A regional health authority and its partner bodies tender jointly for a driverless reach truck for their supply stores. Night shifts are hard to staff, so the trucks must fetch and stack pallets unattended. A seated driver must be able to take over at any time. The halls are dry, with level concrete floors at 5 to 35 °C. The authority's own fitters do routine service, including battery care and exchange.

Loads are mostly 800 x 1,200 mm EUR pallets, entered from the short side. Some are wheeled cages, 2,100 mm across the truck, 840 mm deep and under 300 kg, which travel only in the 4 m main aisles.

About 200 trucks are needed a year. The maker is an industrial truck builder with its own fabrication, machining, paint and assembly shops. It has regular suppliers of castings, forgings, mouldings, pressings, extrusions, hydraulics, drives and electronics.

| Need | Target or limit |
|---|---|
| Rated load | 1,500 kg, centred 500 mm from the fork face |
| Lift height, top of forks | at least 5,700 mm |
| Height when lowered | at most 3,200 mm |
| Lift before the truck grows taller | at least 1,900 mm |
| Stacking aisle, EUR pallet, with 200 mm clearance | at most 3,200 mm |
| Width over everything | at most 1,600 mm |
| Sideways correction at the rack, truck standing | ±40 mm |
| Travel, load low | driverless 1.3 m/s, driven 8 km/h |
| Lifting speed, laden | at least 0.25 m/s |
| Mass with battery | at most 3,400 kg |
| Supply | 48 V, existing chargers for 320 A DIN 43589 plugs |
| Work between charges | 6 h at 20 pallets an hour |
| Standards | ISO 2328 class 2A (forks), ISO 22915-3 (stability), ISO 6055 (overhead guard), ISO 3691-4 (driverless safety) |

The designer's answer:

Lengths are in mm, and x runs rearward from the load axle. The worst case is 1,500 kg (14.7 kN) held out at full height. Its centre is then 665 ahead of the axle, a tipping moment of 9.8 kN·m.

**Getting a pallet through a 3.2 m aisle**

1. **The whole mast moves 490.** Out, the fork face is 22 ahead of the load tyres, so a pallet can be set down beyond them. Home, it is 325 behind the axle. The truck turns about the middle of that axle with a radius of 1,744 over the scanner guards, and the pallet's front corner swings 962. With 200 clearance the aisle is 2,906. A mast fixed in the outer position needs 3,366 and fails. A scissor mechanism at the forks would also reach, but it puts its arms and cylinder at the top of the lift.

2. **The legs stand 910 apart inside.** An 800 pallet shifted 50 sideways still has 5 to spare, before tolerances, which are still to be worked out. Cages ride above the wheel hoods, which are 308 high.

3. **The battery is the ballast.** With its bed it weighs about 740 kg, centred 919 behind the axle. That gives 6.7 kN·m, two thirds of the load's moment, without a separate counterweight.

**Lifting high from a low mast**

4. **Three stages.** At the 3,200 limit, rails 3,120 long lose about 537 to the roller spread. Two motions of 2,583 lift the forks to only some 5,220. Two stage lifts of 2,100 and a carriage lift of 2,140 reach 6,390 from a closed mast of 2,880.

5. **The carriage rises first**, by a central 60 ram and one chain. The backrest reaches the closed mast's height with the forks at 2,142.

6. **Rails are S355 channel, 140 x 50 x 16.** The load is 705 ahead of the outer rails, so it alone puts 5.2 kN·m on each. Over 112,300 mm³ that is 46 MPa.

7. **Two 45 rams lift the middle stage**, and chains draw the inner one. I estimate the need as 2 x (1,500 + 190 + 210) + 270 kg, or 40 kN. The rams' 3,181 mm² turn that into 126 bar. At 160 mm/s they take 31 l/min and the forks rise at 320 mm/s. The free-lift chain is the hardest worked: 16.6 kN against a strength of 98 kN.

**Correcting at the rack without weight aloft**

8. **Shift and tilt sit at the mast's foot.** A shifter at the carriage would push the load forward and add mass at height. Here a frame slides ±50 on two 60 shafts, and the mast pivots on the upper one. Weight (24 kN) and tilt reaction (23 kN) combine to 33 kN on that shaft. At full shift one bush is 123 from its cheek: 1.8 kN·m over 21,200 mm³ is 85 MPa.

9. **The tilt cylinder pushes 635 below the pivot.** A 63 bore at 160 bar gives 50 kN, or over 31 kN·m. The upright mast needs about 14.5.

10. **Reach runs on four rollers, 610 apart.** The load lifts the rear pair with 14.7 x 705 / 610 = 17 kN, so the rollers run inside channels. The 50/30 cylinder pulls 20 kN. I estimate under 3 for acceleration and rolling.

**One wheel that drives, steers and brakes**

11. **The traction motor stands still above the wheel.** Its splined shaft enters the gearbox on the steering axis, so no power cable twists. The 20:1 gearbox gives 380 N·m, or 2.1 kN at the 360 tyre. Rolling at 2 % of 4.5 t takes 0.9 kN.

12. **Steering goes through an 18:90 gear pair of module 4.** Turning on the spot under an estimated 17 kN needs 0.6 x 17,000 x 0.130 / 4 = 330 N·m. That is over the 300 rated and under the 700 peak, so it is a short-time duty.

13. **Speed depends on the mast.** The load wheels have no brakes, and reaching out unloads the drive wheel. Driverless travel at 1.5 m/s is allowed only with the reach home, the main lift down, the forks under 750 and the front scanner clear. Otherwise the limit is 0.3 m/s. The 60 N·m brake gives 6.7 kN at the tyre and stops 4.5 t in about 0.8 m, plus 0.3 m to react. This needs a tyre friction near 0.6, so the stop must be measured on the halls' floors before release.

**Battery, lines and driver**

14. **The battery rolls out on the legs.** The dash and console block a hoist from above. Two latches lock the bed to the legs. Turned over, they hook into the reach carriage, which draws the battery 490 forward for watering, charging and exchange. Its 24 lead-acid cells hold 22 kWh; 80 % of that allows a mean of 3.0 kW for 6 h.

15. **Ten hoses and cables share an energy chain, 130 x 32 inside.** Free bows cross the shift and tilt. Above them, lines run over pulleys beside the chain sheaves.

16. **The driver sits sideways under a guard** carried by one post and one pillar. Its widest gap is 139, at the outer slats.

**How 200 a year are made**

- Frame, mast and carriage: laser-cut plate, sawn bar and channel, welded. This volume doesn't carry press tools. Shaft and pin seats that must line up are bored or reamed after welding.
- Mast rails: roller tracks kept free of paint.
- Carriage bars: lips milled, with their 20° flank, before welding.
- Load wheel hubs and drive wheel centre: sand-cast iron, turned.
- Sheaves: C45, with induction-hardened treads.
- Steering gears: 42CrMo4, hobbed.
- Console: vacuum-formed ABS. Oil tank: rotationally moulded HDPE.
- Bought: forks, cylinders, valve block, motors, gearbox, slewing bearing, rollers, chains, cells, controllers and sensors.

**Assembly and service**

1. Weld and paint the frame; hang the load wheels.
2. Raise the drive unit into the drive plate from below.
3. Fit the tank, valves, inverters, pump and motors from above, then seat, covers, dash, console and roof.
4. Nest the mast stages, hang them in the shift frame, and lower both into the reach carriage.
5. Roll the carriage into the legs; fit stops, cylinder and energy chain.
6. Lower the battery between mast and body, and roll it in.
7. Hang the forks, bleed, calibrate and test with rated load.

Fitters reach the fuses through a console hatch and the oil filter through a plug in the seat deck. The two rear scanners come out below once the truck is jacked up and their shelves are off.

**Check against the brief**

| Target | Verdict |
|---|---|
| 1,500 kg at 500 | Missed driverless; with a driver, not fully shown: weld fatigue and the rail flanges' bending under the rollers must be worked out; load test to come. A 1,200 deep pallet, centred at 600, has a lower rating: 1,500 x 665 / 765 = 1,304, so 1,300 kg. An overload stop at 1,600 kg would let that be passed by 300, so the lifts stop at 1,600 x 665 / 765 = 1,391, set to 1,390 kg. Only a driver, in manual mode, can raise this to 1,600 for one load, by confirming on the display that it is at most 1,000 deep. Driverless it stays at 1,390, so there the 1,500 is missed, and a short load above 1,390 needs a driver. The only shorter loads named, the cages, weigh under 300 kg. The miss stays open: the truck must gauge load depth itself, or the authority be asked if 1,390 will do |
| Lift 5,700 | Met: 6,390 |
| Lowered height 3,200 | Met: 2,880 |
| Lift at that height 1,900 | Met: 2,092 above the lowered forks |
| Aisle 3,200 | Met: 2,906 |
| Width 1,600 | Met: 1,441 over the scanner guards |
| Correction ±40 | Met: ±50 |
| Driverless 1.3 m/s, driven 8 km/h | Met with the load low: 1.5 m/s and 10 km/h |
| Lifting 0.25 m/s | Planned at 0.31 in the free lift and 0.32 above; laden speed to be tested |
| Mass 3,400 kg | Planned at 2,700; the piece-by-piece sum is 3,035; to be weighed |
| 48 V, DIN plug | Met: 24 cells of 2 V, 320 A DIN 43589 plug |
| 6 h of work | Not shown: mean draw to be worked out, then tested, against 3.0 kW |
| ISO 2328 2A | Met: 407 over the bars, 76 below them, and lip flanks at 20°. A square flank would miss the standard, so both carriage bars are milled to that angle, at the cost of a machining pass; forks bought to the standard have hooks to match |
| ISO 22915-3 | Estimated 6.0 % upright, less about 1.3 for the mast's lean, against 4 % asked; to be tested. Sideways and travelling stability are yet to be calculated |
| ISO 6055 | Openings met: 139 against 150; headroom and impact to be tested |
| ISO 3691-4 | To be assessed: performance levels of the safety functions, and protective fields |
| Halls at 5 to 35 °C | Open: motor and inverter heat to be calculated |
| Driver takeover | Seat, controls and manual key position are drawn; changeover to be tested |
| Cages in 4 m aisles | Met, turning included: 1,744 + 1,169 + 200 = 3,113 |

**Weak spots**

- Tilted 2° forward at full height, estimated stability falls to 3.3 %, and to about 2 % with the mast's lean. Forward tilt is therefore barred once the main lift leaves its bottom switch. A mast tilted beforehand could still be raised, so the main lift may only lower until a two-channel sensor on the tilt cylinder shows it upright or leaning back.
- Full-speed lifting of rated load needs an estimated 138 to 142 bar, close under the 145 bar relief. Losses with oil at 5 °C must be worked out before release; if too high, the hoses must be wider.
- A cage overhangs the scanner guards by 330 on each side, so while one is carried, routes and protective fields are set wider by at least that much.

**Forward tipping: before release**

No truck is released until the tilt check before the main lift rises and the overload stop both work under test load.

design.py (build123d, millimetres) builds the pieces and their assembly, and ends with product, the parts list, where each made piece names the folder of its shop programs. Its other words: bodies: what moves as one, the first standing still; joins: how the copies of a body hold; joints: a tree, each at 0 in the pose drawn; stops: copies that meet at the end of a range; loops: pins that close a linkage; couples: gears, screws, belts and cables; rolls: how it runs on the floor; cables: drawn only; order: each copy with the way it comes from, and how far; show: about six seconds of the product at work; along: threaded on before the wire is fixed; carries: the load of its use; yearly: how many are made in a year; spec: the ratings, loads, sizes and flows of such a product; drives: what moves each axis; tools: tool points with their payload; unit: two parts of one bought reducer or screw. Part 1 of 6:

FILE: design.py
"""Driverless reach truck: 1.5 t, three-stage mast that reaches, shifts and tilts. The load axle lies at x = 0; the forks point to -x."""

import math
from functools import cache

from build123d import *


UP, DOWN, FORE, AFT, NEAR, FAR = (0, 0, 1), (0, 0, -1), (-1, 0, 0), (1, 0, 0), (0, -1, 0), (0, 1, 0)
SIDES = (-1, 1)  # the near copy comes first
ADD, CUT, KEEP = Mode.ADD, Mode.SUBTRACT, Mode.INTERSECT
PITCH = {3: 0.5, 4: 0.7, 5: 0.8, 6: 1, 8: 1.25, 10: 1.5, 12: 1.75, 14: 1.5, 16: 2, 18: 1.5, 20: 1.5, 22: 1.5, 24: 1.5, 35: 1.5}
CLEAR = {3: 3.4, 4: 4.5, 5: 5.5, 6: 6.6, 8: 9, 10: 11, 12: 13.5, 16: 17.5}
CIRCLIP = {25: (23.9, 1.2, 3), 45: (42.5, 1.75, 4.7), 80: (76.5, 2.5, 7.4)}  # DIN 471: groove, thickness, width of the ring

# Travel of the axes
REACH, SHIFT, TILT_FORE, TILT_BACK = 490, 50, 2, 4
STAGE_LIFT, FREE_LIFT = 2100, 2140
FORK_Z, FORK_LOW = 720, 50  # top of the blades: as drawn, and lowered
RAM_OUT = (FORK_Z - FORK_LOW) / 2

# Legs and skirt
HALF, SKIRT_Z, LEG_Z, SKIRT_T, LEG_TOP_T = 625, 45, 275, 12, 10
LEG_FRONT, LEG_END, LEG_IN = -125, 1210, 455
LEG_H, LEG_W, LEG_WALL = 180, 60, 20
LEG_MID, LEG_WEB = LEG_Z - LEG_TOP_T - LEG_H / 2, LEG_IN + LEG_W
LEG_FLOOR_X, LEG_FLOOR_T = 175, 6  # closes each leg to a box
HOOD_R, HOOD_T, HOOD_FROM, HOOD_TO = 155, 10, 30, 145
SEAM_X, SEAM_LEAN, SEAM_GAP, SEAM_PLATE = 1222, 23, 25, (1195, 1315)
CORNER_X, CORNER_R, REAR_ANGLE, REAR_R = 1400, 150, 6, 600
PAD_X, PAD_L, PAD_W, PAD_T = 1335, 120, 65, 25
STOP_L, STOP_H, STOP_T, STOP_PITCH = 80, 130, 25, 70
GUARD_OUT, GUARD_HALF, GUARD_Z, GUARD_T, GUARD_DROP, GUARD_BAND_T = 265, 95, 165, 8, 65, 4
SCANNER_OUT, SCANNER_PITCH, SHELF_ANGLE = 207, 60, 25

# Body
SHELL_T, BAND_T, BAND_Z, COVER_T = 6, 2, 540, 2
INSIDE = HALF - SHELL_T
SHELL_FRONT, SHELL_NOSE_Z, SHELL_KNEE, SHELL_Z = 785, 1208, 1160, 1320
CUTOUT = [(SHELL_FRONT, 1108), (947, 1108, 25), (983, 400, 150), (905, LEG_Z)]  # the opening round the battery
SHELL_HOLES = [(1012, 1226), (1044, 1226), (1012, 1192), (1044, 1192), (1381, 1026)]
NEAR_END, FAR_END = -485, 400  # the way in, at the rear
BED_X, BED_T, BED_GAP, BULKHEAD_X, BULKHEAD_T = 783, 15, 5, 1056, 12
BAY_X, BED_Z = BULKHEAD_X + BULKHEAD_T, LEG_Z + BED_GAP + BED_T
FLOOR_Z, FLOOR_T = 530, 25
FOOT_Z, FOOT_T, FOOT_BACK, FOOT_Y = 620, 4, 1400, (-585, -150)  # the pedals' floor, a step above the sill
DECK_Z, DECK_T, COVER_Y, UPRIGHT = 1000, 6, -145, 30
COVER_SCREW_Z, PANEL_SCREW_Y = (660, 930), (-430, -200, 150, 340)
FAN_Y, FAN_Z, FAN_PITCH = 200, 800, 105
DUCT_X, DUCT_Y, DUCT_T = 1112, (20, 300), 3
DASH_Z, DASH_T, DASH_X, DASH_ARM_Y, LEDGE = 1200, 4, 1118, -335, 25
LEDGE_X = 830
VENT_N, VENT_PITCH, VENT_Y, VENT_Z = 8, 115, -110, -27  # the battery's gas leaves through the dash's lip
DASH_SCREW_Y = (-250, -20, 480)
CONSOLE_PLAN = [(790, -587, 50), (1325, -587, 50), (1325, -345, 45), (1115, -345, 60), (1115, 600, 45), (790, 600, 50)]
POD_PLAN, POD_Z, POD_EDGE = [(1240, -580, 30), (1520, -580, 75), (1520, -420, 26), (1240, -420, 30)], 1335, 10  # the console's low end, under the steering wheel
CONSOLE_WALL, CONSOLE_DRAFT, CONSOLE_EDGE, CONSOLE_GAP = 3.1, 5, 25, 0.5
CROWN_AT, CROWN_R, CROWN_FALL = (1190, -560, 1388), 2200, 3
TAB_W, TAB_H, TAB_T, TAB_HOLE = 30, 40, 5, 25
PANEL_HOLE = 22.5  # IEC 60947 hole for 22 mm controls
POST_X, POST_L, POST_W, TIE_Z = 1312, 70, 30, (1458, 1847)
PILLAR_FOOT, PILLAR_HEAD, PILLAR_Y, PILLAR_T, CAP_T = 1215, 1325, 520, 5, 15
HEAD_PAD = [(1264, 1645, 10), (1505, 1645, 10), (1505, 2030, 20), (1320, 2030, 20)]
HEAD_PAD_T = 25
GRAB_Y, GRAB_Z, GRAB_L, GRAB_OUT, GRAB_D, GRAB_WALL, GRAB_R = 430, 1430, 620, 70, 20, 2, 40
ROOF_Z, ROOF_H, ROOF_T, ROOF_FRONT, ROOF_R = 2080, 80, 10, 940, 100
BEARER_L, BEARER, BEARER_PITCH, ROOF_SEAT = 210, 40, 170, (50, 20)  # a bar on post and pillar, inside the roof's frame
BEARER_X, BEARER_Y = CORNER_X - BEARER_L / 2, HALF - ROOF_T - 1 - BEARER / 2
SLAT_N, SLAT_PITCH, SLAT_H, SLAT_T, LUG_T, LUG_PITCH = 8, 135, 60, 8, 10, 40  # ISO 6055: no opening is over 150 wide
SLAT_Z = ROOF_Z + LUG_T
STRIP_X, STRIP_L, STRIP_HALF, STRIP_T = 1250, 180, 485, 5
MIRROR_AT, BEACON_AT, LIDAR_AT, LIDAR_PITCH = (1230, -2 * SLAT_PITCH), (1260, -SLAT_PITCH), (1250, 3 * SLAT_PITCH), 70
SPOT_AT, CAMERA_AT = (1420, -436), (1000, 436)
SEAT_X, SEAT_W, SEAT_FRONT, SEAT_BACK, SEAT_TOP = 1326, 408, -60, 480, 1545
SEAT_RAIL_H, CUSHION_H = 25, 85  # the cushion is 465 above the pedals' floor
TILLER_AT, TILLER_D, TILLER_H, TILLER_BODY = (1415, -500), 150, 140, 80
TILLER_PITCH, TILLER_PLATE_T = 50, 10
PEDAL_AT = [(1180, -390), (1300, -390)]

# Battery: 24 cells to IEC 60254-2
CELL_L, CELL_W, CELL_H, CELL_ROWS, CELL_COLUMNS, POST_PITCH = 198, 65, 720, 4, 6, 110
TRAY_T, TRAY_END_T, TRAY_H, TRAY_EYE, TRAY_EYE_D, EYE_RIM = 5, 6, 800, (57, 738), 36, (48, 4)
TRAY_W, TRAY_L = CELL_ROWS * CELL_W + 1 + 2 * TRAY_T, CELL_COLUMNS * CELL_L + 1
BAR_H, BAR_T = 50, 20
TRAY_WALL_H, BATTERY_STOP, BATTERY_PLAY, KEEPER_Y = TRAY_H - 15, (66, 10, 30), 3, 300  # two stops at the tray's ends and two over its rim
PLUG_Y, STUD_X, STUD_H = 450, 1010, 26

# The battery's bed rolls on the legs. Two latches lock it in the legs' tops or, turned over, in the retracted cheeks, which then draw it out
BED_FRONT, BED_HALF, BED_GUIDE, BED_GUIDE_X = BED_X - BAR_T, 612, (14, 12), BED_X + 2
BED_LUG, BED_LUG_L, BED_LUG_Y = 45, 56, 585
TRACK_D, TRACK_W, TRACK_STUD, TRACK_STUD_L, TRACK_THREAD_L, TRACK_LUG_T = 52, 24, 20, 41, 17, 30  # track rollers KR 52: the plain shank sits in an H7 bore, with a nut behind
LATCH_Y, LATCH_Z, LATCH_T, LATCH_PIN, LATCH_BOSS, LATCH_HEAD, LATCH_PLAY = 470, 312, 15, 16, 38, (20, 45), 1.5
LATCH_X, LATCH_DROP = BED_FRONT - (LATCH_T + 1) / 2, LATCH_Z - LEG_Z + LEG_TOP_T
LATCH_SLOT = (LATCH_X - LATCH_T / 2 - LATCH_PLAY, LATCH_X + LATCH_T / 2 + LATCH_PLAY)
PLUNGER_R, PLUNGER_PIN, PLUNGER_HOLE, PLUNGER_STROKE, LATCH_HEEL = 24.5, 6, 6.8, 6, 35  # a sprung pin locks each latch to the bed, either way round
FLAT_SWITCH, FLAT_SWITCH_Y, FLAT_SWITCH_SEAT, LEAD_SLOT_END = (32, 20, 8), 476, 4.5, 1110  # lies in each leg's top, and sees the latch's heel only when the bed is home and locked
TOOTH_BACK, TOOTH_Z = BED_X - REACH, LEG_Z + 1
BED_TRAVEL = BED_GUIDE_X - TOOTH_BACK

# Wheels and drive unit
LOAD_D, LOAD_W, LOAD_RIM, HUB_AT = 285, 100, 220, 8
CONE_D, CUP_D, TAPER_T, CUP_W = 45, 85, 20.75, 16  # taper roller bearing 30209
INNER_CONE, OUTER_CONE, SEAL_D, AXLE_THREAD, AXLE_L = 22, 83, 60, 35, 98  # along the stub axle
HUB_POCKET = (114, 192, 62)  # cast into the back of the hub
AXLE_SPIGOT = (16, 12)  # locates the stub axle for welding
CAP_SPIGOT = 15
PILOT_LAND, PILOT_UNDER = 24, 0.6  # leads a tyre on to its seat
TYRE_PRESS = 0.09  # the rim's oversize; a press-on band is sold a further 0.2 under its nominal bore, and is drawn at that bore
CAP_PRESS, CUP_SEAT = 0.09, CUP_D - 0.04  # the cap's interference, and the bearings' seat, N7
AXLE_Z = LOAD_D / 2
WHEELBASE, DRIVE_D, DRIVE_W, DRIVE_RIM = 1380, 360, 130, 280
DRIVE_Z = DRIVE_D / 2
WHEEL_WEB, WHEEL_PILOT, WHEEL_PCD, WHEEL_BOSS, WHEEL_STEP = (-12, 5), 80, 110, 146, 2
LAYSHAFT_Y, HELICAL, BEVEL = 100, 4, 5
MODULE, RING_TEETH, PINION_TEETH, BACKLASH, RING_W, PINION_W = 4, 90, 18, 0.2, 30, 32
STEER_Y = MODULE * (RING_TEETH + PINION_TEETH) / 2
SLEW_BORE, SLEW_D, SLEW_W, SLEW_RACE, SLEW_IN, SLEW_OUT, SLEW_SINK = 160, 295, 35, 227, 184, 270, 10.8
SLEW_RECESS, SLEW_SEAT = 5, SLEW_D + 0.05  # the drive plate centres the bearing and the motor
SLEW_Z = FLOOR_Z - FLOOR_T + SLEW_RECESS - SLEW_W
RING_BOSS = 3
RING_Z = SLEW_Z - RING_BOSS - RING_W
PINION_Z = RING_Z - 1
MOTOR_PILOT, MOTOR_PCD, MOTOR_D, MOTOR_L, SHIELD_L, MOTOR_FOOT = 230, 330, 210, 250, 70, 15
BRAKE_D, BRAKE_L, BRAKE_PCD, BRAKE_Z = 165, 77.3, 145, FLOOR_Z + MOTOR_L + SHIELD_L
STEER_PILOT, STEER_PITCH, STEER_FOOT, STEER_SHAFT = 85, 88, 12, 25
SWITCH_R, SWITCH_MARK = 160, 16  # the centre switch sees this hole in the ring gear when the wheel stands straight
SCREEN_X, SCREEN_HALF, SCREEN_Z, SCREEN_T, SCREEN_EAR = 1179, 160, 90, 5, (41, 70)  # keeps hoses and hands from the drive unit
KEY_W, KEY_H, KEY_L, KEY_DEEP, KEYWAY = 8, 7, 28, 4, 3.3  # DIN 6885
SPLINE_N, SPLINE_ROOT, SPLINE_D, SPLINE_W = 6, 21, 25, 5  # ISO 14, between motor and gearbox

# Hydraulics and electrics
PUMP_AT, PUMP_PLATE, PUMP_PLATE_T, BUFFER_PITCH, BUFFER_H = (1390, 400), 250, 10, 198, 30
PUMP_PCD, PUMP_BOLTS = 184, 106.4  # SAE A two-bolt flange
PUMP_Z = FLOOR_Z + BUFFER_H + PUMP_PLATE_T
TANK_L, TANK_W, TANK_H, TANK_R, TANK_WALL, TANK_Y, FILTER_Y, BREATHER_Y = 160, 400, 330, 30, 5, 385, 533, 285
HATCH_D = 110  # over the return filter, through whose lid the oil is filled
TANK_X = BAY_X + TANK_L / 2
SPIGOT_D, TANK_HOLE, SEAL_SQUEEZE, GROMMET_LIP, STRAP_W, STRAP_T, STRAP_FOOT = 25, 33, 0.8, 2, 30, 2, 22
BLOCK_AT, BLOCK_L, BLOCK_H, BLOCK_T, VALVE_PITCH, BLOCK_HOLES = (45, 640), 260, 80, 80, 40, [(-120, -28), (-120, 28), (120, 28)]
PORT_Z, PORT_D, WAY_D, FITTING_L, INLET_U = (22, 58), 18, 12, 30, 108
COIL_SOCKET, LOWERING_AT = (44, 131), (5, 47)
MAIN_RELIEF, LIFT_RELIEF, RAM_RELIEF, GAUGE_D, GAUGE_H = 180, 145, 140, 14, 44  # bar; a pressure sensor stands on each lift's section
NOTCH_X, NOTCH_Y, CABLE_HOLE, GROMMET = 1180, (-110, 175), 14, 25  # where hoses and cables pass
HEAT_Y, HEAT_Z, HEAT_T, INVERTER_W, INVERTER_H, INVERTER_GAP = 37, 850, 8, 140, 220, 5
HORN_AT = (-300, 400)
CASE_FOOT = 4
CASES = {"computer": (1190, -465, 190, 140, 60), "safety": (935, -460, 150, 110, 55), "converter": (935, -290, 160, 90, 50),
         "steering": (935, -140, 150, 110, 55), "contactor": (935, 50, 90, 60, 70), "fuse": (935, 125, 110, 36, 35), "branch": (915, 190, 120, 50, 35)}  # x, y, length, width, height
BOARD_AT, BOARD_L, BOARD_W, BOARD_T, BOARD_EDGE, STANDOFF_H = (895, 368), 140, 120, 1.6, 6, 10
FUSE_HATCH_AT, FUSE_HATCH_D = (925, 158), 150  # in the console, over both fuse holders
VALVES, OUTPUTS = ("reach", "lift", "free lift", "tilt", "shift"), ("brake", "contactor", "horn", "fan", "bus", "supply")
BOARD_TERMINALS = {name: (pitch * (k - (len(row) - 1) / 2), s * (BOARD_W / 2 - 8)) for s, row, pitch in zip(SIDES, (VALVES, OUTPUTS), (24, 19)) for k, name in enumerate(row)}
POWER_D, HOSE_D, LIFT_HOSE_D, RAM_HOSE_D, LIDAR_CABLE_D, STEER_CABLE_D, SIGNAL_D, LEAD_D = 16, 12, 14, 16, 10, 8, 6, 5  # hoses DN6, DN8 and DN10
LANE_Z, BAY_TOP, TRAIL_Z, MAST_LANE, UNDER_Z = DASH_Z + 78, DECK_Z - 28, 112, 250, FLOOR_Z - 55  # where cables run
ENCODER_PITCH, ENCODER_H, REACH_ENCODER_AT = 36, 55, (-340, 200)
PROXY_D, PROXY_L, PROXY_NOSE, PROXY_GAP = 12, 50, 27.5, 2.5  # two safety switches check the draw wires: reach home, and main lift down
REACH_SWITCH_AT, SWITCH_TAB, MAST_SWITCH_AT = (1100, -390), (40, 10), (-200, 112)

# An energy chain leads hoses and cables to the reach carriage; its bow runs in a trough beside the drive unit
CARRIER_Y, CARRIER_W, CARRIER_H, CARRIER_INSIDE, CARRIER_LINK, CARRIER_END = 293, 156, 50, (130, 32), 50, 30
BOW_X, BOW_R, RUN_X, RUN_EAR = 1175, 90, 590, 170
BOW_Z = TRAIL_Z + BOW_R
TROUGH_X, TROUGH_WEB_X, TROUGH_T, TROUGH_LIP, TROUGH_TONGUE, TROUGH_PLAY = 810, 1120, 3, 17, 150, (2, 0.5)
TROUGH_HALF, TROUGH_RISE = CARRIER_W / 2 + TROUGH_PLAY[0] + TROUGH_T, BOW_R + CARRIER_H / 2 + TROUGH_PLAY[1] + TROUGH_T

# Reach carriage and shift frame
CHEEK_IN, CHEEK_T, TAIL_Z, TAIL_END, CHEEK_BOTTOM, CHEEK_TOP, CHEEK_BACK = 425, 25, 252, 700, 90, 872, 245
CHEEK_FRONT = [(125, CHEEK_TOP, 30), (45, 800, 60), (-25, 280, 60), (-25, CHEEK_BOTTOM, 20)]
REACH_ROLLER_D, REACH_ROLLER_W, REACH_ROLLER_X = 139.3, 37, (40, 650)  # rollers come in graded diameters, picked to leave 0.7 in the track
PIVOT, GUIDE = (195, 820), (520, 185)  # the upper shaft, and the lower one
SHAFT_D, SLEEVE_D, SLEEVE_BORE, BUSH_D, BUSH_L = 60, 80, 64, 65, 40
SHAFT_HOLE, SHAFT_SCREW_L, SHAFT_SINK = 13, 100, (20, 13)  # a screw crosses each end of each shaft; the lower ones are sunk, to pass under the battery's bed
SLEEVE_GAP = 3  # the shift cylinder's own stroke ends the side shift, with the sleeves this far from the cheeks
SLEEVE_END = CHEEK_IN - SHIFT - SLEEVE_GAP
REAR_TIE_X, REAR_TIE_T, REAR_TIE_Z, FRONT_TIE = 600, 20, 145, 60
COVER_PLATE, COVER_PLATE_T, COVER_PLATE_SCREWS = (260, 622), 4, (330, 590)
FRONT_SCANNER_AT, FRONT_SCANNER_Z, SCANNER_BRACKET_T = (370, 142), 157, 6  # it looks ahead under the mast and between the load wheels
HANGER_T, HANGER_PLAY, SHIFT_Z, SHIFT_PITCH = 20, 0.2, 680, 84
PIVOT_WASHER_T, SHIM_D, SHIM_T = 2, 100, 3  # a shim pack on either side of each hanger, 0 to 6 thick, takes up the widths of the welded mast and frame
HOSE_BAR, HOSE_BAR_X, HOSE_BAR_Z = (10, 40), 217, 400  # what crosses the side shift hangs in a bow from this bar
PIN_D, EYE_W, EYE_D, NECK, CLEVIS_T, CLEVIS_W, CLEVIS_BASE = 25, 30, 50, 33, 12, 60, 31
FLAG_T, CLEVIS_FLAG, SHEAVE_FLAG = 5, 23, 32  # each pin is kept by a welded flag and a screw
CLEVIS_OFF = (EYE_W + 1 + CLEVIS_T) / 2
REACH_Y, REACH_Z, REACH_CLOSED, REACH_OPEN = -215, 110, 705, 1200
TILT_REAR, TILT_CLOSED = 445, 225

# Mast
RAIL_D, RAIL_W, RAIL_STEP, MAST_Z = 140, 50, 55, 80
RAIL_WALL = 16
OUTER_Y = 300
MIDDLE_Y, INNER_Y, CARRIAGE_Y = OUTER_Y - RAIL_STEP, OUTER_Y - 2 * RAIL_STEP, OUTER_Y - 3 * RAIL_STEP
MAST_X, INNER_X, OUTER_TOP, MIDDLE_TOP, INNER_TOP = 40, 10, 2740, 2810, 2880
MAST_BACK, INNER_BACK = MAST_X + RAIL_D / 2, INNER_X + RAIL_D / 2
HANGER_IN = OUTER_Y + HANGER_PLAY + PIVOT_WASHER_T + SHIM_T
HANGER_Y, HANGER_OUT = HANGER_IN + HANGER_T / 2, HANGER_IN + HANGER_T
CLIP_Y = HANGER_OUT + SHIM_T
ROLLER_D, ROLLER_W, ROLLER_HUB, ROLLER_Z = 107.3, 31, 24, (150, 580)
STUB_D, STUB_BASE, STUB_STEP, STUB_SPIGOT = 45, 60, 5, 25
STUB_END = STUB_STEP + ROLLER_HUB + 5
THRUST_D, THRUST_L, THRUST_KEY, THRUST_PLAY = 24, 22, 8, 0.3  # a bronze screw in each stub takes the side load; it is set from behind, 2.5 either way, and locked
GUIDE_PAD_Z, GUIDE_PAD_STEM, GUIDE_PAD_PRESS = 2600, (8, 10), 0.04  # at the outer mast's head, bronze pads in the flanges' edges guide the middle mast sideways
COLLAR_PLAY = (7, 1)  # fore and aft the lift cylinders float in their collars and follow the middle head's 4 of play, so their glands don't guide it
COLUMN_D, COLUMN_WALL, COLUMN_Z = 80, 5, (900, 2445)
LUG_BORE, MAST_LUG_T, FOOT_TIE_T, FOOT_TIE_H, TIE_GAP = 85, 25, 25, 200, 25
TILT_FRONT = MAST_BACK + TIE_GAP + FOOT_TIE_T + CLEVIS_BASE
PLATE_T, TIE_H, INNER_TIE_T, INNER_TIE_H = 20, 100, 15, 150
MIDDLE_TIE_Z, INNER_TIE_Z, INNER_FOOT_H = (100, 1400), (1080, INNER_TOP - INNER_TIE_H), 230
CHAIN_LUG = (28, 45)  # welded to the back of a tie
TOP_STOP, TOP_STOP_Z = (60, 30, 40), ROLLER_Z[1] + FREE_LIFT + ROLLER_D / 2  # ends the carriage's free lift
HEAD_GUARD_BACK, HEAD_GUARD_TOP, HEAD_GUARD_T = 295, 2660, 6
HEAD_RIB_BACK, HEAD_RIB_HALF, HEAD_RIB_H, HEAD_RIB_T, HEAD_RIB_R = 270, 286, 120, 10, 90  # leads the chains' pull from the outer head into the rails
HEAD_FRONT, HEAD_BACK, HEAD_HALF, HEAD_R, HEAD_T = 25, 290, 375, 115, 50
LIFT_AT, LIFT_Z, LIFT_D, LIFT_ROD, LIFT_FOOT_T, COLLAR_Z, COLLAR_T = (60, 335), 520, 65, 45, 25, 2322, 12
RAM_X, RAM_Z, RAM_D, RAM_ROD, RAM_PROUD = 25, 120, 75, 60, 20
RAM_BASE, RAM_PISTON, RAM_GLAND = 35, 40, 60
RAM_DEAD = RAM_BASE + RAM_PISTON + RAM_GLAND
RAM_TOP = RAM_Z + RAM_DEAD + FREE_LIFT / 2 + RAM_PROUD + RAM_OUT
CHAIN_R, CHAIN_D, CHAIN_Y, SHEAVE_AT = 70, 16, 100, (165, 2720)
ANCHOR_W, ANCHOR_PIN, ANCHOR_SLOT, ANCHOR_PITCH, ANCHOR_H = 36, 7.94, 6.8, 13.4, 68  # ISO 4347 for BL644 (LH1244), 4 x 4 lacing
SHEAVE_D, SHEAVE_W, SHEAVE_GROOVE, SHEAVE_BUSH, PULLEY_W, SHEAVE_PIN = 156, 40, 32, 44, 36, 40
SHEAVE_FILLET = 1.5  # on either side of the hardened tread
YOKE_T, YOKE_GAP, YOKE_RISE, YOKE_W, YOKE_BASE = 10, 78, 110, 80, 15
YOKE_IN, PULLEY_OFF = -SHEAVE_W / 2 - 0.5, SHEAVE_W / 2 + 1
KEEPER_RISE = YOKE_RISE + SHEAVE_D / 2 + 8  # a bolt across the yoke, 3 over the flanges, keeps a slack chain on its sheave
HOSE_OFF, WIRE_OFF = PULLEY_OFF + 11.5, PULLEY_OFF + 27.5
STRAP_Z, STRAP_H, ENCODER_X, ENCODER_Y, BRACKET_T = 2194, 58, 210, -212, 4

# Fork carriage: ISO 2328 class 2A
FORK_FACE, FORK_L, FORK_W, FORK_T, FORK_H, FORK_Y = -165, 1150, 100, 40, 500, 240
FORK_TIP, FORK_BORE = 16, 8  # each blade is bored from nose to heel for a sensor's lead
TIP_SENSOR_D, TIP_SENSOR_L, TIP_RECESS, TIP_SCREW_AT = 10, 45, 4, 35  # the sensor lies inside the nose, on a shoulder, held by a sunk set screw
CARRIAGE_H, CARRIAGE_RISE, LIP_W, LIP_H, LIP_SLOPE = 407, 76, 16, 13, math.tan(math.radians(20))  # the lip's rear flank leans 20 degrees; LIP_W is its thickness at the foot
CARRIAGE_L, CARRIAGE_BAR_H, CARRIAGE_BAR_T = 750, 120, 35
NOTCH_W, NOTCH_H, NOTCH_PITCH, NOTCH_N, FORK_SLOT, FORK_LATCH_X = 18, 9, 80, 4, 108, FORK_T + 12  # notches for the forks' latches; the lower bar's slot lets a fork off
BAR_X = FORK_FACE + FORK_T
BAR_LOW = FORK_Z - FORK_T + CARRIAGE_RISE
BAR_Z = (BAR_LOW + CARRIAGE_BAR_H / 2, BAR_LOW + CARRIAGE_H - CARRIAGE_BAR_H / 2)
CARRIAGE_ROLLER_Z = [z + FORK_Z - FORK_LOW for z in ROLLER_Z]
ANCHOR_Z = BAR_LOW + 50
LENS_Z = FORK_Z - 8  # the pallet sensor looks along the blades, under the lower bar
BACKREST_TOP, BACKREST_MID, BACKREST_T, BACKREST_RAIL, BACKREST_BARS = 1458, 1250, 10, (15, 40), (-225, -75, 75, 225)

# The load: a wheeled cage with two cartons
CAGE_X, CAGE_W, CAGE_L, CAGE_H, TUBE = -840, 840, 2100, 1185, 50
CAGE_MID, CAGE_DECK_T, CAGE_ROOF_T, CAGE_BARS, CASTOR_PLATE, CASTOR_T = 880, 10, 2, 6, 130, 6
CARTON, CARTON_X, CARTON_Y = (735, 730, 680), -850, (-465, 275)


# ---------------------------------------------------------------- drawing helpers
def toward(at, way, x=None):
    """A place whose z points the given way."""
    return Location(Plane(at, x_dir=x, z_dir=way))


def circle(d, n, first=0, at=(0, 0)):
    """n points on a pitch circle."""
    return [(at[0] + d / 2 * math.cos(a), at[1] + d / 2 * math.sin(a)) for a in (math.radians(first + 360 * k / n) for k in range(n))]


def square(u, v, at=(0, 0)):
    return [(at[0] + i * u / 2, at[1] + j * v / 2) for i in SIDES for j in SIDES]


def span(u0, u1, v0, v1, r=0, mode=ADD):
    """A rectangle by its limits."""
    outline((u0, v0, r), (u1, v0, r), (u1, v1, r), (u0, v1, r), mode=mode)


def discs(d, *centres, mode=CUT):
    with Locations(*centres):
        Circle(d / 2, mode=mode)


def outline(*corners, mode=ADD):
    """A closed outline through corners (u, v) or (u, v, radius)."""
    points, runs = [Vector(c[0], c[1]) for c in corners], []
    for k, corner in enumerate(corners):
        p, r = points[k], corner[2] if len(corner) > 2 else 0
        a, b = (points[k - 1] - p).normalized(), (points[(k + 1) % len(points)] - p).normalized()
        half = math.radians(a.get_angle(b)) / 2
        runs.append((p + a * (r / math.tan(half)), p + (a + b).normalized() * (r / math.sin(half) - r), p + b * (r / math.tan(half))) if r else (p,))
    edges = []
    for run, after in zip(runs, runs[1:] + runs[:1]):
        edges += [Edge.make_three_point_arc(*run)] if len(run) > 1 else []
        edges += [Edge.make_line(run[-1], after[0])] if (run[-1] - after[0]).length > 1e-6 else []
    add(Face(Wire(edges)), mode=mode)


def beside(corners, gap, closed=False):
    """The same line of corners, moved gap to its left."""
    points, moved, last = [Vector(c[0], c[1]) for c in corners], [], len(corners) - 1
    for k, corner in enumerate(corners):
        before, after = (points[k] - points[k - 1]).normalized(), (points[(k + 1) % len(points)] - points[k]).normalized()
        if not closed:
            before, after = after if k == 0 else before, before if k == last else after
        p = points[k] + Vector(0, 0, 1).cross(before + after) * (gap / (1 + before.dot(after)))
        moved.append((p.X, p.Y, corner[2] - gap * math.copysign(1, before.cross(after).Z) if len(corner) > 2 and corner[2] else 0))
    return moved


def band(corners, t, gap=0):
    """The section of a bent sheet that lies to the left of the line."""
    outline(*beside(corners, gap), *reversed(beside(corners, gap + t)))


def profile(*corners):
    """Half the section of a turned piece: corners (diameter, z) or (diameter, z, chamfer)."""
    points, cut = [Vector(c[0] / 2, c[1]) for c in corners], []
    for k, corner in enumerate(corners):
        ways = [(points[j % len(points)] - points[k]).normalized() for j in (k - 1, k + 1)]
        cut += [points[k] + way * corner[2] for way in ways] if len(corner) > 2 else [points[k]]
    outline(*[(p.X, p.Y) for p in cut])


def groove(d, z, shaft):
    """The corners of a DIN 471 groove that begins at z."""
    floor, t, _ = CIRCLIP[d]
    return (shaft, z), (floor, z), (floor, z + t + 0.1), (shaft, z + t + 0.1)


def block(x0, x1, y0, y1, z0, z1, r=0, mode=ADD):
    """A box by its limits, with rounded upright edges."""
    box = Solid.make_box(x1 - x0, y1 - y0, z1 - z0, Plane((x0, y0, z0)))
    add(box.fillet(r, box.edges().filter_by(Axis.Z)) if r else box, mode=mode)


def rods(d, starts, way, length, mode=ADD):
    add([Solid.make_cylinder(d / 2, length, Plane(start, z_dir=way)) for start in starts], mode=mode)


def drum(d, z0, z1, *centres, mode=ADD):
    """Upright cylinders."""
    rods(d, [(*c, z0) for c in centres or [(0, 0)]], UP, z1 - z0, mode)


def pierce(d, places, depth):
    """Holes along -z of each place."""
    for place in places:
        plane = Plane(place)
        rods(d, [plane.origin + plane.z_dir], -plane.z_dir, depth + 2, CUT)


def blind(d, places, depth):
    """Holes along -z of each place, which end in the drill's point."""
    tool = Solid.revolve(Face(Wire.make_polygon([(0, 0, 1), (d / 2, 0, 1), (d / 2, 0, -depth), (0, 0, -depth - 0.3 * d)])), 360, Axis.Z)
    add([tool.moved(place) for place in places], mode=CUT)


def threads(d, mouths, way, depth, male=False, pitch=None):
    return [{"male": male, "d": d, "pitch": pitch or PITCH[d], "from": list(Vector(m)), "to": list(Vector(m) + Vector(way) * depth)} for m in mouths]


def tap(holes):
    """Tapped holes; the core is drilled three pitches deeper than the thread."""
    tools = []
    for hole in holes:
        mouth, end, r = Vector(hole["from"]), Vector(hole["to"]), hole["d"] / 2
        way, core, deep = (end - mouth).normalized(), r - hole["pitch"] / 2, (end - mouth).length
        corners = [(0, -0.5), (r, -0.5), (r, deep), (core, deep), (core, deep + 3 * hole["pitch"]), (0, deep + 3 * hole["pitch"] + 0.6 * core)]
        tools.append(Solid.revolve(Face(Wire.make_polygon([(u, 0, v) for u, v in corners])), 360, Axis.Z).moved(toward(mouth, way)))
    for tool in tools:
        add(tool, mode=CUT)


def rear(y, inset=0):
    """x of the rear wall at y."""
    lean = math.radians(REAR_ANGLE)
    return CORNER_X + CORNER_R * math.tan(math.pi / 4 - lean / 2) + (HALF - abs(y)) * math.tan(lean) - inset / math.cos(lean)


def rear_wall(y, z, inset=0):
    """The plane of the rear wall, facing out, with its y upward."""
    lean = math.copysign(math.radians(REAR_ANGLE), y)
    return Plane((rear(y, inset), y, z), x_dir=(-math.sin(lean), math.cos(lean), 0), z_dir=(math.cos(lean), math.sin(lean), 0))


def crown(x, y, inset=0):
    """A place on the console's top, facing out."""
    place = Pos(CROWN_AT) * Rot(-CROWN_FALL, 0, 0) * Pos(0, y - CROWN_AT[1], -CROWN_R)
    return place * Rot(0, math.degrees(math.asin((x - CROWN_AT[0]) / CROWN_R)), 0) * Pos(0, 0, CROWN_R - inset)


def console_wall(x, y, way, up):
    """A place on the console's leaning wall, facing out, with its y up the wall."""
    return toward((x, y, DASH_Z), way, Vector(UP).cross(Vector(way))) * Rot(-CONSOLE_DRAFT, 0, 0) * Pos(0, up, 0)


# ---------------------------------------------------------------- places that several pieces share
NEAR_CORNER, APEX, FAR_CORNER = (rear(HALF), -HALF, CORNER_R), (rear(0), 0, REAR_R), (rear(HALF), HALF, CORNER_R)
PLAN = [(SHELL_FRONT, -HALF), NEAR_CORNER, APEX, FAR_CORNER, (SHELL_FRONT, HALF)]
NEAR_PLAN, FAR_PLAN = [*PLAN[:2], (rear(NEAR_END), NEAR_END)], [(rear(FAR_END), FAR_END), *PLAN[3:]]
CORNERS = [Pos(CORNER_X, s * (HALF - CORNER_R), 0) * Rot(0, 0, s * (90 + REAR_ANGLE) / 2) for s in SIDES]
SHELF_HOLES = [circle(2 * CORNER_R - SKIRT_T, 1, s * SHELF_ANGLE)[0] for s in SIDES]
SCANNER_HOLES = [(SCANNER_OUT, s * SCANNER_PITCH / 2) for s in SIDES]
SCANNERS = [*[corner * Pos(0, 0, GUARD_Z) for corner in CORNERS], Pos(*FRONT_SCANNER_AT, FRONT_SCANNER_Z) * Rot(0, 0, 180) * Pos(-SCANNER_OUT, 0, 0)]
STOP_X = REACH_ROLLER_X[0] - REACH_ROLLER_D / 2 - STOP_L / 2
STEER_AXIS, STEER_MOTOR_AT = (WHEELBASE, 0), (WHEELBASE, STEER_Y)
UPRIGHTS = [toward((BAY_X + UPRIGHT / 2, y, 0), NEAR, AFT) for y in (COVER_Y + COVER_T + UPRIGHT / 2, INSIDE - UPRIGHT / 2)]
UPRIGHTS += [Location(rear_wall(y, 0, SHELL_T + UPRIGHT / 2)) for y in (-90, FAR_END - UPRIGHT)]
DECK_HOLES = [(p.position.X, p.position.Y) for p in UPRIGHTS]
COVER_SCREWS = [UPRIGHTS[k] * Pos(0, z, UPRIGHT / 2 + COVER_T) for k in (0, 2, 3) for z in COVER_SCREW_Z]
PANEL_SCREWS = [Location(rear_wall(y, FLOOR_Z - FLOOR_T / 2, SHELL_T - COVER_T)) for y in PANEL_SCREW_Y]
FAN_PLACE = Location(rear_wall(FAN_Y, FAN_Z, SHELL_T))
SEAT_HOLES = square(280, 300, (SEAT_X, 200))
LEDGES = [(LEDGE_X, s * (INSIDE - LEDGE / 2)) for s in SIDES]
DASH_HOLES = LEDGES + [(BULKHEAD_X + BULKHEAD_T / 2, y) for y in DASH_SCREW_Y]
CASE_HOLES = [(x + s * (length / 2 + 9), y) for x, y, length, _, _ in CASES.values() for s in SIDES]
BOARD_HOLES = square(BOARD_L - 2 * BOARD_EDGE, BOARD_W - 2 * BOARD_EDGE)
SOCKET_HOLES = [(x, PLUG_Y) for x in (875, 915)]
STUDS = [(STUD_X, PLUG_Y + s * 24) for s in SIDES]  # plus and minus
TILLER_HOLES = [(TILLER_AT[0] + s * TILLER_PITCH / 2, TILLER_AT[1]) for s in SIDES]
TILLER_SOCKET, TILLER_WAY = (16, 22), (1326, TILLER_AT[1])  # the steering sensor is plugged from the footwell
PEDAL_HOLES = [(x, y + s * 75) for x, y in PEDAL_AT for s in SIDES]
TABS = [console_wall(x, y, way, TAB_HOLE) for x, y, way in [(CONSOLE_PLAN[0][0], -380, FORE), (CONSOLE_PLAN[0][0], 330, FORE), (CONSOLE_PLAN[3][0], -150, AFT), (1260, CONSOLE_PLAN[3][1], FAR)]]
STOP_BUTTONS = [crown(1000, 445), console_wall(POD_PLAN[1][0], -462, AFT, 107)]
JOYSTICK, DISPLAY, KEY_SWITCH = crown(950, 270), crown(960, -40), crown(880, -190)
CONTROLS = [*STOP_BUTTONS, JOYSTICK, DISPLAY, KEY_SWITCH]
CROWN_AXIS = Pos(CROWN_AT) * Rot(-CROWN_FALL, 0, 0) * Pos(0, 0, -CROWN_R)
POST = Pos(POST_X, -INSIDE + POST_W / 2, ROOF_Z)
ROOF_LUGS = [Pos(*SPOT_AT, ROOF_Z) * Rot(0, 0, 180), Pos(*CAMERA_AT, ROOF_Z)]
BEARER_HOLES = [(s * BEARER_PITCH / 2, 0) for s in SIDES]
LUG_HOLES = [(s * LUG_PITCH / 2, 0) for s in SIDES]
LIDAR_HOLES = [(s * LIDAR_PITCH / 2, 0) for s in SIDES]
INVERTER_Y = [HEAT_Y + s * (INVERTER_W + INVERTER_GAP) / 2 for s in SIDES]
INVERTER_HOLES = square(INVERTER_W - 20, INVERTER_H - 20)
HEAT_HOLES = [(y + u, HEAT_Z + v) for y in INVERTER_Y for u, v in INVERTER_HOLES]
BLOCK = toward((BAY_X, *BLOCK_AT), AFT, FAR)
VALVE_U = {name: VALVE_PITCH * k + 40 - BLOCK_L / 2 for k, name in enumerate(VALVES)}
PORTS = {(name, k): toward((u, -BLOCK_H / 2, z), NEAR, AFT) for name, u in VALVE_U.items() for k, z in enumerate(PORT_Z) if (name, k) != ("free lift", 1)}
PORTS |= {"pump": toward((INLET_U, -BLOCK_H / 2, PORT_Z[1]), NEAR, AFT), "tank": Pos(INLET_U, 0, BLOCK_T)}
SCANNER_WAY_Z, SEAT_WAY, PILLAR_WAY, DASH_WAY = GUARD_Z - 30, (SEAT_X - 60, 200), (1440, 560), (1010, -560)
BED_LUGS = [toward((x, s * BED_LUG_Y, LEG_Z + TRACK_D / 2), (0, s, 0), (0, 0, 1)) for s in SIDES for x in (BED_FRONT - BED_LUG_L / 2, BULKHEAD_X + BED_LUG_L / 2)]
GUIDE_PADS = [toward((s * (RAIL_D - RAIL_WALL) / 2, -RAIL_W, GUIDE_PAD_Z), NEAR) for s in SIDES]  # on an outer rail
LATCHES = [toward((LATCH_X, s * LATCH_Y, LATCH_Z), (s, 0, 0), (0, s, 0)) for s in SIDES]
PLUNGERS = [toward((LATCH_X - LATCH_T / 2, s * LATCH_Y, LATCH_Z - PLUNGER_R), FORE) for s in SIDES]
FLAT_SWITCH_X = LATCH_X + (FLAT_SWITCH[0] - FLAT_SWITCH[1]) / 2
FLAT_SWITCH_HOLES = [(9, s * 5.5) for s in SIDES]
REACH_SWITCH = Pos(*REACH_SWITCH_AT, TAIL_Z + COVER_PLATE_T + PROXY_GAP + PROXY_NOSE)
MAST_SWITCH = toward((MAST_BACK + TIE_GAP + FOOT_TIE_T, *MAST_SWITCH_AT), AFT)
GAUGES = [toward((VALVE_U[name], BLOCK_H / 2, PORT_Z[1]), FAR, UP) for name in ("lift", "free lift")]
CARRIER_END_HOLES = [(BOW_X - CARRIER_END / 2, CARRIER_Y + s * (CARRIER_W + CARRIER_INSIDE[0]) / 4) for s in SIDES]
RUN_HOLES = [(REAR_TIE_X + REAR_TIE_T / 2, CARRIER_Y + s * RUN_EAR / 2) for s in SIDES]
STRAP_TOP, STRAP_END = FLOOR_Z + TANK_H + STRAP_FOOT, BAY_X + TANK_L + STRAP_FOOT
REACH_REAR = rear(REACH_Y, SKIRT_T + CLEVIS_BASE)
REACH_FRONT = REACH_REAR - REACH_OPEN
FRONT_TIE_X = REACH_FRONT - CLEVIS_BASE
SCREEN_HOLES = [(SCREEN_X + SCREEN_EAR[0] - 14, s * (SCREEN_HALF - SCREEN_EAR[1] / 2)) for s in SIDES]
DUCT_WAY = (BAY_X + 4, DUCT_X - 8, DUCT_Y[0] + 8, DUCT_Y[1] - 8, 10)
ENCODER_HOLES = [(s * ENCODER_PITCH / 2, 0) for s in SIDES]
ENCODERS = [toward((REAR_TIE_X + REAR_TIE_T, *REACH_ENCODER_AT), AFT, FAR), toward((ENCODER_X, ENCODER_Y, STRAP_Z), FORE, NEAR)]
SHIFT_HOLES = [(PIVOT[0], SHIFT_Z + s * SHIFT_PITCH / 2) for s in SIDES]
CHEEK_HOLES, HANGER_HOLES, MAST_LUG_HOLES = [(150, 700), (115, 560), (590, 115)], [(PIVOT[0], 560), (PIVOT[0], 260), (400, 200)], [(MAST_BACK + 18, z) for z in (PIVOT[1] - 70, PIVOT[1] + 58)]  # they hold the plates for boring
BRACKET_X = (MAST_BACK + 22, MAST_BACK + COLUMN_D - 22)
BAR_SCREW_AT = (CARRIAGE_BAR_T / 2, 14)
SHEAVES = [toward((SHEAVE_AT[0], s * CHAIN_Y, SHEAVE_AT[1]), (0, s, 0), UP) for s in SIDES] + [toward((RAM_X, 0, RAM_TOP + YOKE_RISE), FAR, UP)]
CHAIN_LUG_Z, RAM_LUG_Z = MAST_Z + INNER_FOOT_H, INNER_TIE_Z[0] + INNER_TIE_H
RAM_COLLAR_Z = RAM_LUG_Z - 30
ANCHORS = [(SHEAVE_AT[0] + CHAIN_R, s * CHAIN_Y, COLUMN_Z[1] + PLATE_T) for s in SIDES] + [(RAM_X - CHAIN_R, 0, ANCHOR_Z + PLATE_T)]  # on top of a plate
LUG_ANCHORS = [(SHEAVE_AT[0] - CHAIN_R, s * CHAIN_Y, CHAIN_LUG_Z) for s in SIDES] + [(RAM_X + CHAIN_R, 0, RAM_LUG_Z)]  # on top of a lug
SHAFT_SCREWS = [(PIVOT, CHEEK_TOP), (GUIDE, TAIL_Z - SHAFT_SINK[1])]  # the shaft, and the seat of the screw's head
STUBS = [toward((x, s * (CHEEK_IN + CHEEK_T), LEG_MID), (0, s, 0)) for s in SIDES for x in REACH_ROLLER_X]
STUBS += [toward((x, s * y, z), (0, s, 0)) for x, y, heights in [(MAST_X, MIDDLE_Y, ROLLER_Z), (MAST_X, INNER_Y, ROLLER_Z), (INNER_X, CARRIAGE_Y, CARRIAGE_ROLLER_Z)] for s in SIDES for z in heights]
AXLES = [toward((0, s * LEG_WEB, AXLE_Z), (0, s, 0)) for s in SIDES]
WEBS = [LEG_WEB - LEG_WALL - CHEEK_IN - CHEEK_T] * 4 + [RAIL_STEP - RAIL_WALL] * 12  # from each stub's foot to the web that it runs along
THRUSTS = [stub * Pos(0, 0, web - THRUST_PLAY - THRUST_L) for stub, web in zip(STUBS, WEBS)]
TIP = toward((-FORK_L, 0, -FORK_TIP / 2), (-FORK_L - FORK_T, 0, (FORK_T - FORK_TIP) / 2), FAR)  # out of a fork's nose, along its bore

TIP_SCREW = TIP * toward((TIP_SENSOR_D / 2, 0, -TIP_SCREW_AT), AFT)  # where the set screw bears
NOTCHES = [s * k * NOTCH_PITCH for s in SIDES for k in range(1, NOTCH_N + 1)]
CELLS = [(BED_X + TRAY_W / 2 + (i - (CELL_ROWS - 1) / 2) * CELL_W, (j - (CELL_COLUMNS - 1) / 2) * CELL_L) for i in range(CELL_ROWS) for j in range(CELL_COLUMNS)]
CASTORS = square(CAGE_W - CASTOR_PLATE - 30, CAGE_L - CASTOR_PLATE - 30)

# ---------------------------------------------------------------- threads, in each piece's own coordinates
LEG_RAIL_THREADS = (threads(16, [(STOP_X, -LEG_WALL, s * STOP_PITCH / 2) for s in SIDES], FAR, LEG_WALL)
                    + [h for s in SIDES for h in threads(3, [(FLAT_SWITCH_X + u, FLAT_SWITCH_Y - LEG_WEB + v, s * LEG_H / 2) for u, v in FLAT_SWITCH_HOLES], (0, 0, -s), 8)])
SKIRT_THREADS = threads(6, [(c * Pos(*h, SKIRT_Z)).position for c in CORNERS for h in SHELF_HOLES], UP, 15)
BATTERY_BAR_THREADS = threads(12, [(-BAR_T, s * LATCH_Y, LATCH_Z - BED_Z) for s in SIDES], AFT, BAR_T)
LATCH_THREADS = threads(10, [(0, -PLUNGER_R, LATCH_T / 2)], DOWN, LATCH_T)
SWITCH_TAB_THREADS = threads(PROXY_D, [(0, 0, 0)], DOWN, SWITCH_TAB[1], pitch=1)
FOOT_TIE_THREADS = threads(PROXY_D, [(FOOT_TIE_T, MAST_SWITCH_AT[0], MAST_SWITCH_AT[1] - MAST_Z)], FORE, FOOT_TIE_T, pitch=1)
BULKHEAD_THREADS = (threads(6, [(BULKHEAD_T, *h) for h in [*HEAT_HOLES, (TANK_Y, STRAP_TOP)]], FORE, BULKHEAD_T)
                    + threads(8, [(BULKHEAD_T, *HORN_AT), *[(BULKHEAD_T, BLOCK_AT[0] + u, BLOCK_AT[1] + v) for u, v in BLOCK_HOLES]], FORE, BULKHEAD_T)
                    + threads(6, [(BULKHEAD_T / 2, y, DASH_Z - DASH_T) for y in DASH_SCREW_Y], DOWN, 15))
DRIVE_PLATE_THREADS = (threads(10, circle(MOTOR_PCD, 4, 45, STEER_AXIS), DOWN, FLOOR_T) + threads(12, [(WHEELBASE - SWITCH_R, 0)], DOWN, FLOOR_T, pitch=1)
                       + threads(8, square(STEER_PITCH, STEER_PITCH, STEER_MOTOR_AT) + square(BUFFER_PITCH, BUFFER_PITCH, PUMP_AT) + SCREEN_HOLES, DOWN, FLOOR_T)
                       + threads(6, [(STRAP_END, TANK_Y)], DOWN, 15)
                       + [h for place in PANEL_SCREWS for wall in [Plane(Pos(0, 0, -FLOOR_Z) * place).offset(-COVER_T)] for h in threads(6, [wall.origin], -wall.z_dir, 14)])
UPRIGHT_THREADS = threads(6, [(0, z, UPRIGHT / 2) for z in COVER_SCREW_Z], DOWN, 14) + threads(8, [(0, DECK_Z - DECK_T, 0)], NEAR, 18)
LEDGE_THREADS = threads(6, [(0, 0, 0)], DOWN, 15)
FOOT_PLATE_THREADS = threads(6, PEDAL_HOLES, DOWN, FOOT_T)
BEARER_THREADS = threads(16, [(*h, BEARER) for h in BEARER_HOLES], DOWN, BEARER)
DASH_THREADS = threads(4, CASE_HOLES, DOWN, DASH_T) + threads(3, [(BOARD_AT[0] + u, BOARD_AT[1] + v) for u, v in BOARD_HOLES], DOWN, DASH_T)
TAB_THREADS = threads(5, [(0, 0, 0)], DOWN, TAB_T)
CHEEK_THREADS = ([h for (x, z), top in SHAFT_SCREWS for h in threads(12, [(x, 0, z - SHAFT_D / 2 + 1)], DOWN, SHAFT_SCREW_L - top + z - SHAFT_D / 2 + 4)]
                 + threads(8, [(x, 0, TAIL_Z) for x in COVER_PLATE_SCREWS], DOWN, 16))
REAR_TIE_THREADS = threads(6, [(REAR_TIE_T / 2, y, REAR_TIE_Z) for _, y in RUN_HOLES], UP, 15)
STUB_THREADS = threads(THRUST_D, [(0, 0, STUB_END)], DOWN, 20) + threads(12, [(0, 0, -RAIL_WALL)], UP, 26)
THRUST_THREADS = threads(THRUST_D, [(0, 0, 0)], UP, THRUST_L, True)
HANGER_TOP = PIVOT[1] + SLEEVE_D / 2 + 22
HANGER_THREADS = threads(12, [(PIVOT[0], 0, HANGER_TOP)], DOWN, HANGER_TOP - PIVOT[1] - SLEEVE_D / 2 + 1)
COLUMN_THREADS = threads(5, [(x - MAST_BACK - COLUMN_D / 2, -RAIL_W / 2, STRAP_Z) for x in BRACKET_X], FAR, COLUMN_WALL)
CARRIAGE_BAR_THREADS = [h for s in SIDES for h in threads(12, [(BAR_SCREW_AT[0], s * CARRIAGE_L / 2, BAR_SCREW_AT[1])], (0, -s, 0), 24)]
CLEVIS_LUG_THREADS = threads(6, [(-CLEVIS_FLAG, 0, CLEVIS_T / 2)], DOWN, CLEVIS_T)
GUSSET_THREADS = threads(6, [(*circle(2 * CLEVIS_FLAG, 1, -REAR_ANGLE, (REACH_REAR, REACH_Y))[0], CLEVIS_T / 2)], DOWN, CLEVIS_T)
SLEEVE_LUG_THREADS = threads(6, [(TILT_REAR - GUIDE[0] + CLEVIS_FLAG, CLEVIS_T / 2, 0)], NEAR, CLEVIS_T)
SHEAVE_PLATE_THREADS = threads(6, [(SHEAVE_AT[0], YOKE_T / 2, SHEAVE_AT[1] - SHEAVE_FLAG)], NEAR, YOKE_T)
YOKE_THREADS = threads(6, [(0, -YOKE_T / 2, YOKE_RISE - SHEAVE_FLAG)], FAR, YOKE_T)


# ---------------------------------------------------------------- frame
def channel(h, w, wall):
    """A rolled channel: its back on the u axis, open toward -v."""
    span(-h / 2, h / 2, -w, 0)
    span(wall - h / 2, h / 2 - wall, -w, -wall, mode=CUT)


AXLE_HOLES = [toward((0, 0, s * (LEG_MID - AXLE_Z)), FAR) for s in SIDES]  # one for either hand


def make_leg_rail():
    with BuildPart() as rail:
        with BuildSketch(Plane((LEG_FRONT, 0, 0), x_dir=DOWN, z_dir=AFT)):
            channel(LEG_H, LEG_W, LEG_WALL)
        extrude(amount=LEG_END - LEG_FRONT)
        pierce(AXLE_SPIGOT[0], AXLE_HOLES, LEG_WALL)
        tap(LEG_RAIL_THREADS)
    return rail.part


def make_leg_side():
    with BuildPart() as side:
        with BuildSketch(Plane.XZ):
            outline((0, SKIRT_Z), (SEAM_X, SKIRT_Z), (SEAM_X + SEAM_LEAN, LEG_Z), (0, LEG_Z))
            discs(2 * (HOOD_R + HOOD_T), (0, AXLE_Z))
        extrude(amount=SKIRT_T / 2, both=True)
    return side.part


def make_leg_top():
    wide, notch = HALF - SKIRT_T - LEG_WEB, math.sqrt((HOOD_R + HOOD_T) ** 2 - (LEG_Z - LEG_TOP_T - AXLE_Z) ** 2)
    long, half, y = FLAT_SWITCH[0] / 2 + 1, FLAT_SWITCH[1] / 2 + 1, FLAT_SWITCH_Y - LEG_WEB
    with BuildPart() as top:
        with BuildSketch():
            outline((LEG_FRONT, -LEG_W), (SEAM_X, -LEG_W), (SEAM_X, wide), (notch, wide), (notch, 0), (LEG_FRONT, 0))
            span(*LATCH_SLOT, LATCH_Y + LATCH_HEAD[0] - 2 - LEG_WEB, LATCH_Y + LATCH_HEAD[1] + 11 - LEG_WEB, mode=CUT)
            span(FLAT_SWITCH_X - long, FLAT_SWITCH_X + long, y - half, LATCH_Y + LATCH_HEAD[0] - 1 - LEG_WEB, mode=CUT)  # the latch's switch, and its lead
            span(FLAT_SWITCH_X, LEAD_SLOT_END, y - LEG_TOP_T / 2, y + LEG_TOP_T / 2, mode=CUT)
        extrude(amount=LEG_TOP_T / 2, both=True)
    return top.part


def make_leg_floor():
    with BuildPart() as floor:
        block(LEG_FLOOR_X, SEAM_PLATE[0], 0, HALF - SKIRT_T - LEG_WEB, -LEG_FLOOR_T / 2, LEG_FLOOR_T / 2)
    return floor.part


def make_leg_end():
    with BuildPart() as end:
        with BuildSketch(Plane.YZ):
            span(-LEG_W, HALF - 2 * SKIRT_T - LEG_WEB, -LEG_H / 2, LEG_H / 2)
        extrude(amount=SKIRT_T)
    return end.part


def make_seam_plate():
    with BuildPart() as plate:
        with BuildSketch(Plane.XZ):
            span(*SEAM_PLATE, SKIRT_Z, LEG_Z - LEG_TOP_T)
        extrude(amount=SKIRT_T / 2, both=True)
    return plate.part


def make_wheel_hood():
    with BuildPart() as hood:
        with BuildSketch(Plane.XY.rotated((0, -HOOD_FROM, 0))):
            span(HOOD_R, HOOD_R + HOOD_T, (LEG_WEB - HALF) / 2, (HALF - LEG_WEB) / 2)
        revolve(axis=Axis((0, 0, 0), NEAR), revolution_arc=HOOD_TO - HOOD_FROM)
    return hood.part


SKIRT_WAYS = [corner * toward((CORNER_R, 0, SCANNER_WAY_Z), AFT) for corner in CORNERS]


def make_skirt():
    with BuildPart() as skirt:
        with BuildSketch(Plane.XY.offset(SKIRT_Z)):
            band(PLAN, SKIRT_T)
        extrude(amount=LEG_Z - SKIRT_Z)
        with BuildSketch(Plane.XZ):
            outline((0, SKIRT_Z), (SEAM_X + SEAM_GAP, SKIRT_Z), (SEAM_X + SEAM_GAP + SEAM_LEAN, LEG_Z), (0, LEG_Z))
        extrude(amount=HALF, both=True, mode=CUT)
        pierce(CABLE_HOLE, SKIRT_WAYS, SKIRT_T + 1)
        tap(SKIRT_THREADS)
    return skirt.part


def make_tip_pad():
    with BuildPart() as pad:
        with BuildSketch():
            RectangleRounded(PAD_L, PAD_W, 20)
        extrude(amount=-PAD_T)
    return pad.part


def make_bulkhead():
    with BuildPart() as wall:
        with BuildSketch(Plane.YZ):
            span(-INSIDE, INSIDE, LEG_Z, DASH_Z - DASH_T)
            with Locations([(s * INSIDE, LEG_Z) for s in SIDES]):  # the bed's rear rollers pass
                RectangleRounded(2 * (INSIDE - BED_LUG_Y + BED_LUG + 5), 2 * TRACK_D + 10, 8, mode=CUT)
        extrude(amount=BULKHEAD_T)
        tap(BULKHEAD_THREADS)
    return wall.part


def make_drive_plate():
    with BuildPart() as plate:
        with BuildSketch():
            outline(*beside([(BAY_X, -HALF), *PLAN[1:4], (BAY_X, HALF)], SHELL_T))
            discs(MOTOR_PILOT, STEER_AXIS)
            discs(STEER_PILOT, STEER_MOTOR_AT)
            discs(150, PUMP_AT)
            discs(TANK_HOLE + 5.5, (TANK_X, TANK_Y))  # locates the tank by its spigot
            span(BULKHEAD_X - 20, NOTCH_X, *NOTCH_Y, 20, CUT)
            discs(GROMMET, *PEDAL_AT)
            discs(CLEAR[10], *circle(SLEW_OUT, 8, 22.5, STEER_AXIS))
        extrude(amount=-FLOOR_T)
        drum(SLEW_SEAT, -FLOOR_T, SLEW_RECESS - FLOOR_T, STEER_AXIS, mode=CUT)
        tap(DRIVE_PLATE_THREADS)
    return plate.part


def shell(plan, t, gap, *top):
    """A side of the body: bent round the rear corner, cut out round the battery."""
    with BuildPart() as side:
        with BuildSketch(Plane.XY.offset(LEG_Z)):
            band(plan, t, gap)
        extrude(amount=ROOF_Z - LEG_Z)
        with BuildSketch(Plane.XZ):
            outline(*CUTOUT, (APEX[0], LEG_Z), *top, (SHELL_FRONT, SHELL_NOSE_Z))
        extrude(amount=HALF + t, both=True, mode=KEEP)
    return side.part


def make_near_shell():
    with BuildPart() as side:
        add(shell(NEAR_PLAN, SHELL_T, 0, (APEX[0], SHELL_Z), (SHELL_KNEE, SHELL_Z, 900)))
        rods(CLEAR[6], [(x, -HALF, z) for x, z in SHELL_HOLES], FAR, SHELL_T, CUT)
    return side.part


def make_far_shell():
    return shell(FAR_PLAN, SHELL_T, 0, (APEX[0], ROOF_Z), (PILLAR_HEAD, ROOF_Z), (PILLAR_FOOT, SHELL_Z), (SHELL_KNEE, SHELL_Z, 300))


def kick_band(plan):
    with BuildPart() as strip:
        add(shell(plan, BAND_T, -BAND_T, (APEX[0], SHELL_Z)))
        split(bisect_by=Plane.XY.offset(BAND_Z), keep=Keep.BOTTOM)
    return strip.part


def make_near_kick_band():
    return kick_band(NEAR_PLAN)


def make_far_kick_band():
    return kick_band(FAR_PLAN)


def make_guard_post():
    with BuildPart() as post:
        with BuildSketch():
            Rectangle(POST_L, POST_W)
        extrude(amount=FLOOR_Z - ROOF_Z)
    return post.part


def make_pillar_plate():
    back = CORNER_X + math.sqrt((CORNER_R - SHELL_T) ** 2 - (PILLAR_Y - HALF + CORNER_R) ** 2)
    with BuildPart() as plate:
        with BuildSketch(Plane.XZ):
            outline((PILLAR_FOOT, SHELL_Z), (back, SHELL_Z), (back, ROOF_Z), (PILLAR_HEAD, ROOF_Z))
        extrude(amount=PILLAR_T)
    return plate.part


def make_pillar_front():
    with BuildPart() as strip:
        with BuildSketch(Plane.YZ):
            span(PILLAR_Y, INSIDE, 1, math.hypot(PILLAR_HEAD - PILLAR_FOOT, ROOF_Z - SHELL_Z) - 1)
        extrude(amount=PILLAR_T)
    return strip.part


def make_pillar_cap():
    with BuildPart() as cap:
        with BuildSketch():
            span(PILLAR_HEAD + 6, CORNER_X, PILLAR_Y, INSIDE)
        extrude(amount=-CAP_T)
    return cap.part


def make_roof_bearer():
    with BuildPart() as bar:
        block(-BEARER_L / 2, BEARER_L / 2, -BEARER / 2, BEARER / 2, 0, BEARER)
        tap(BEARER_THREADS)
    return bar.part
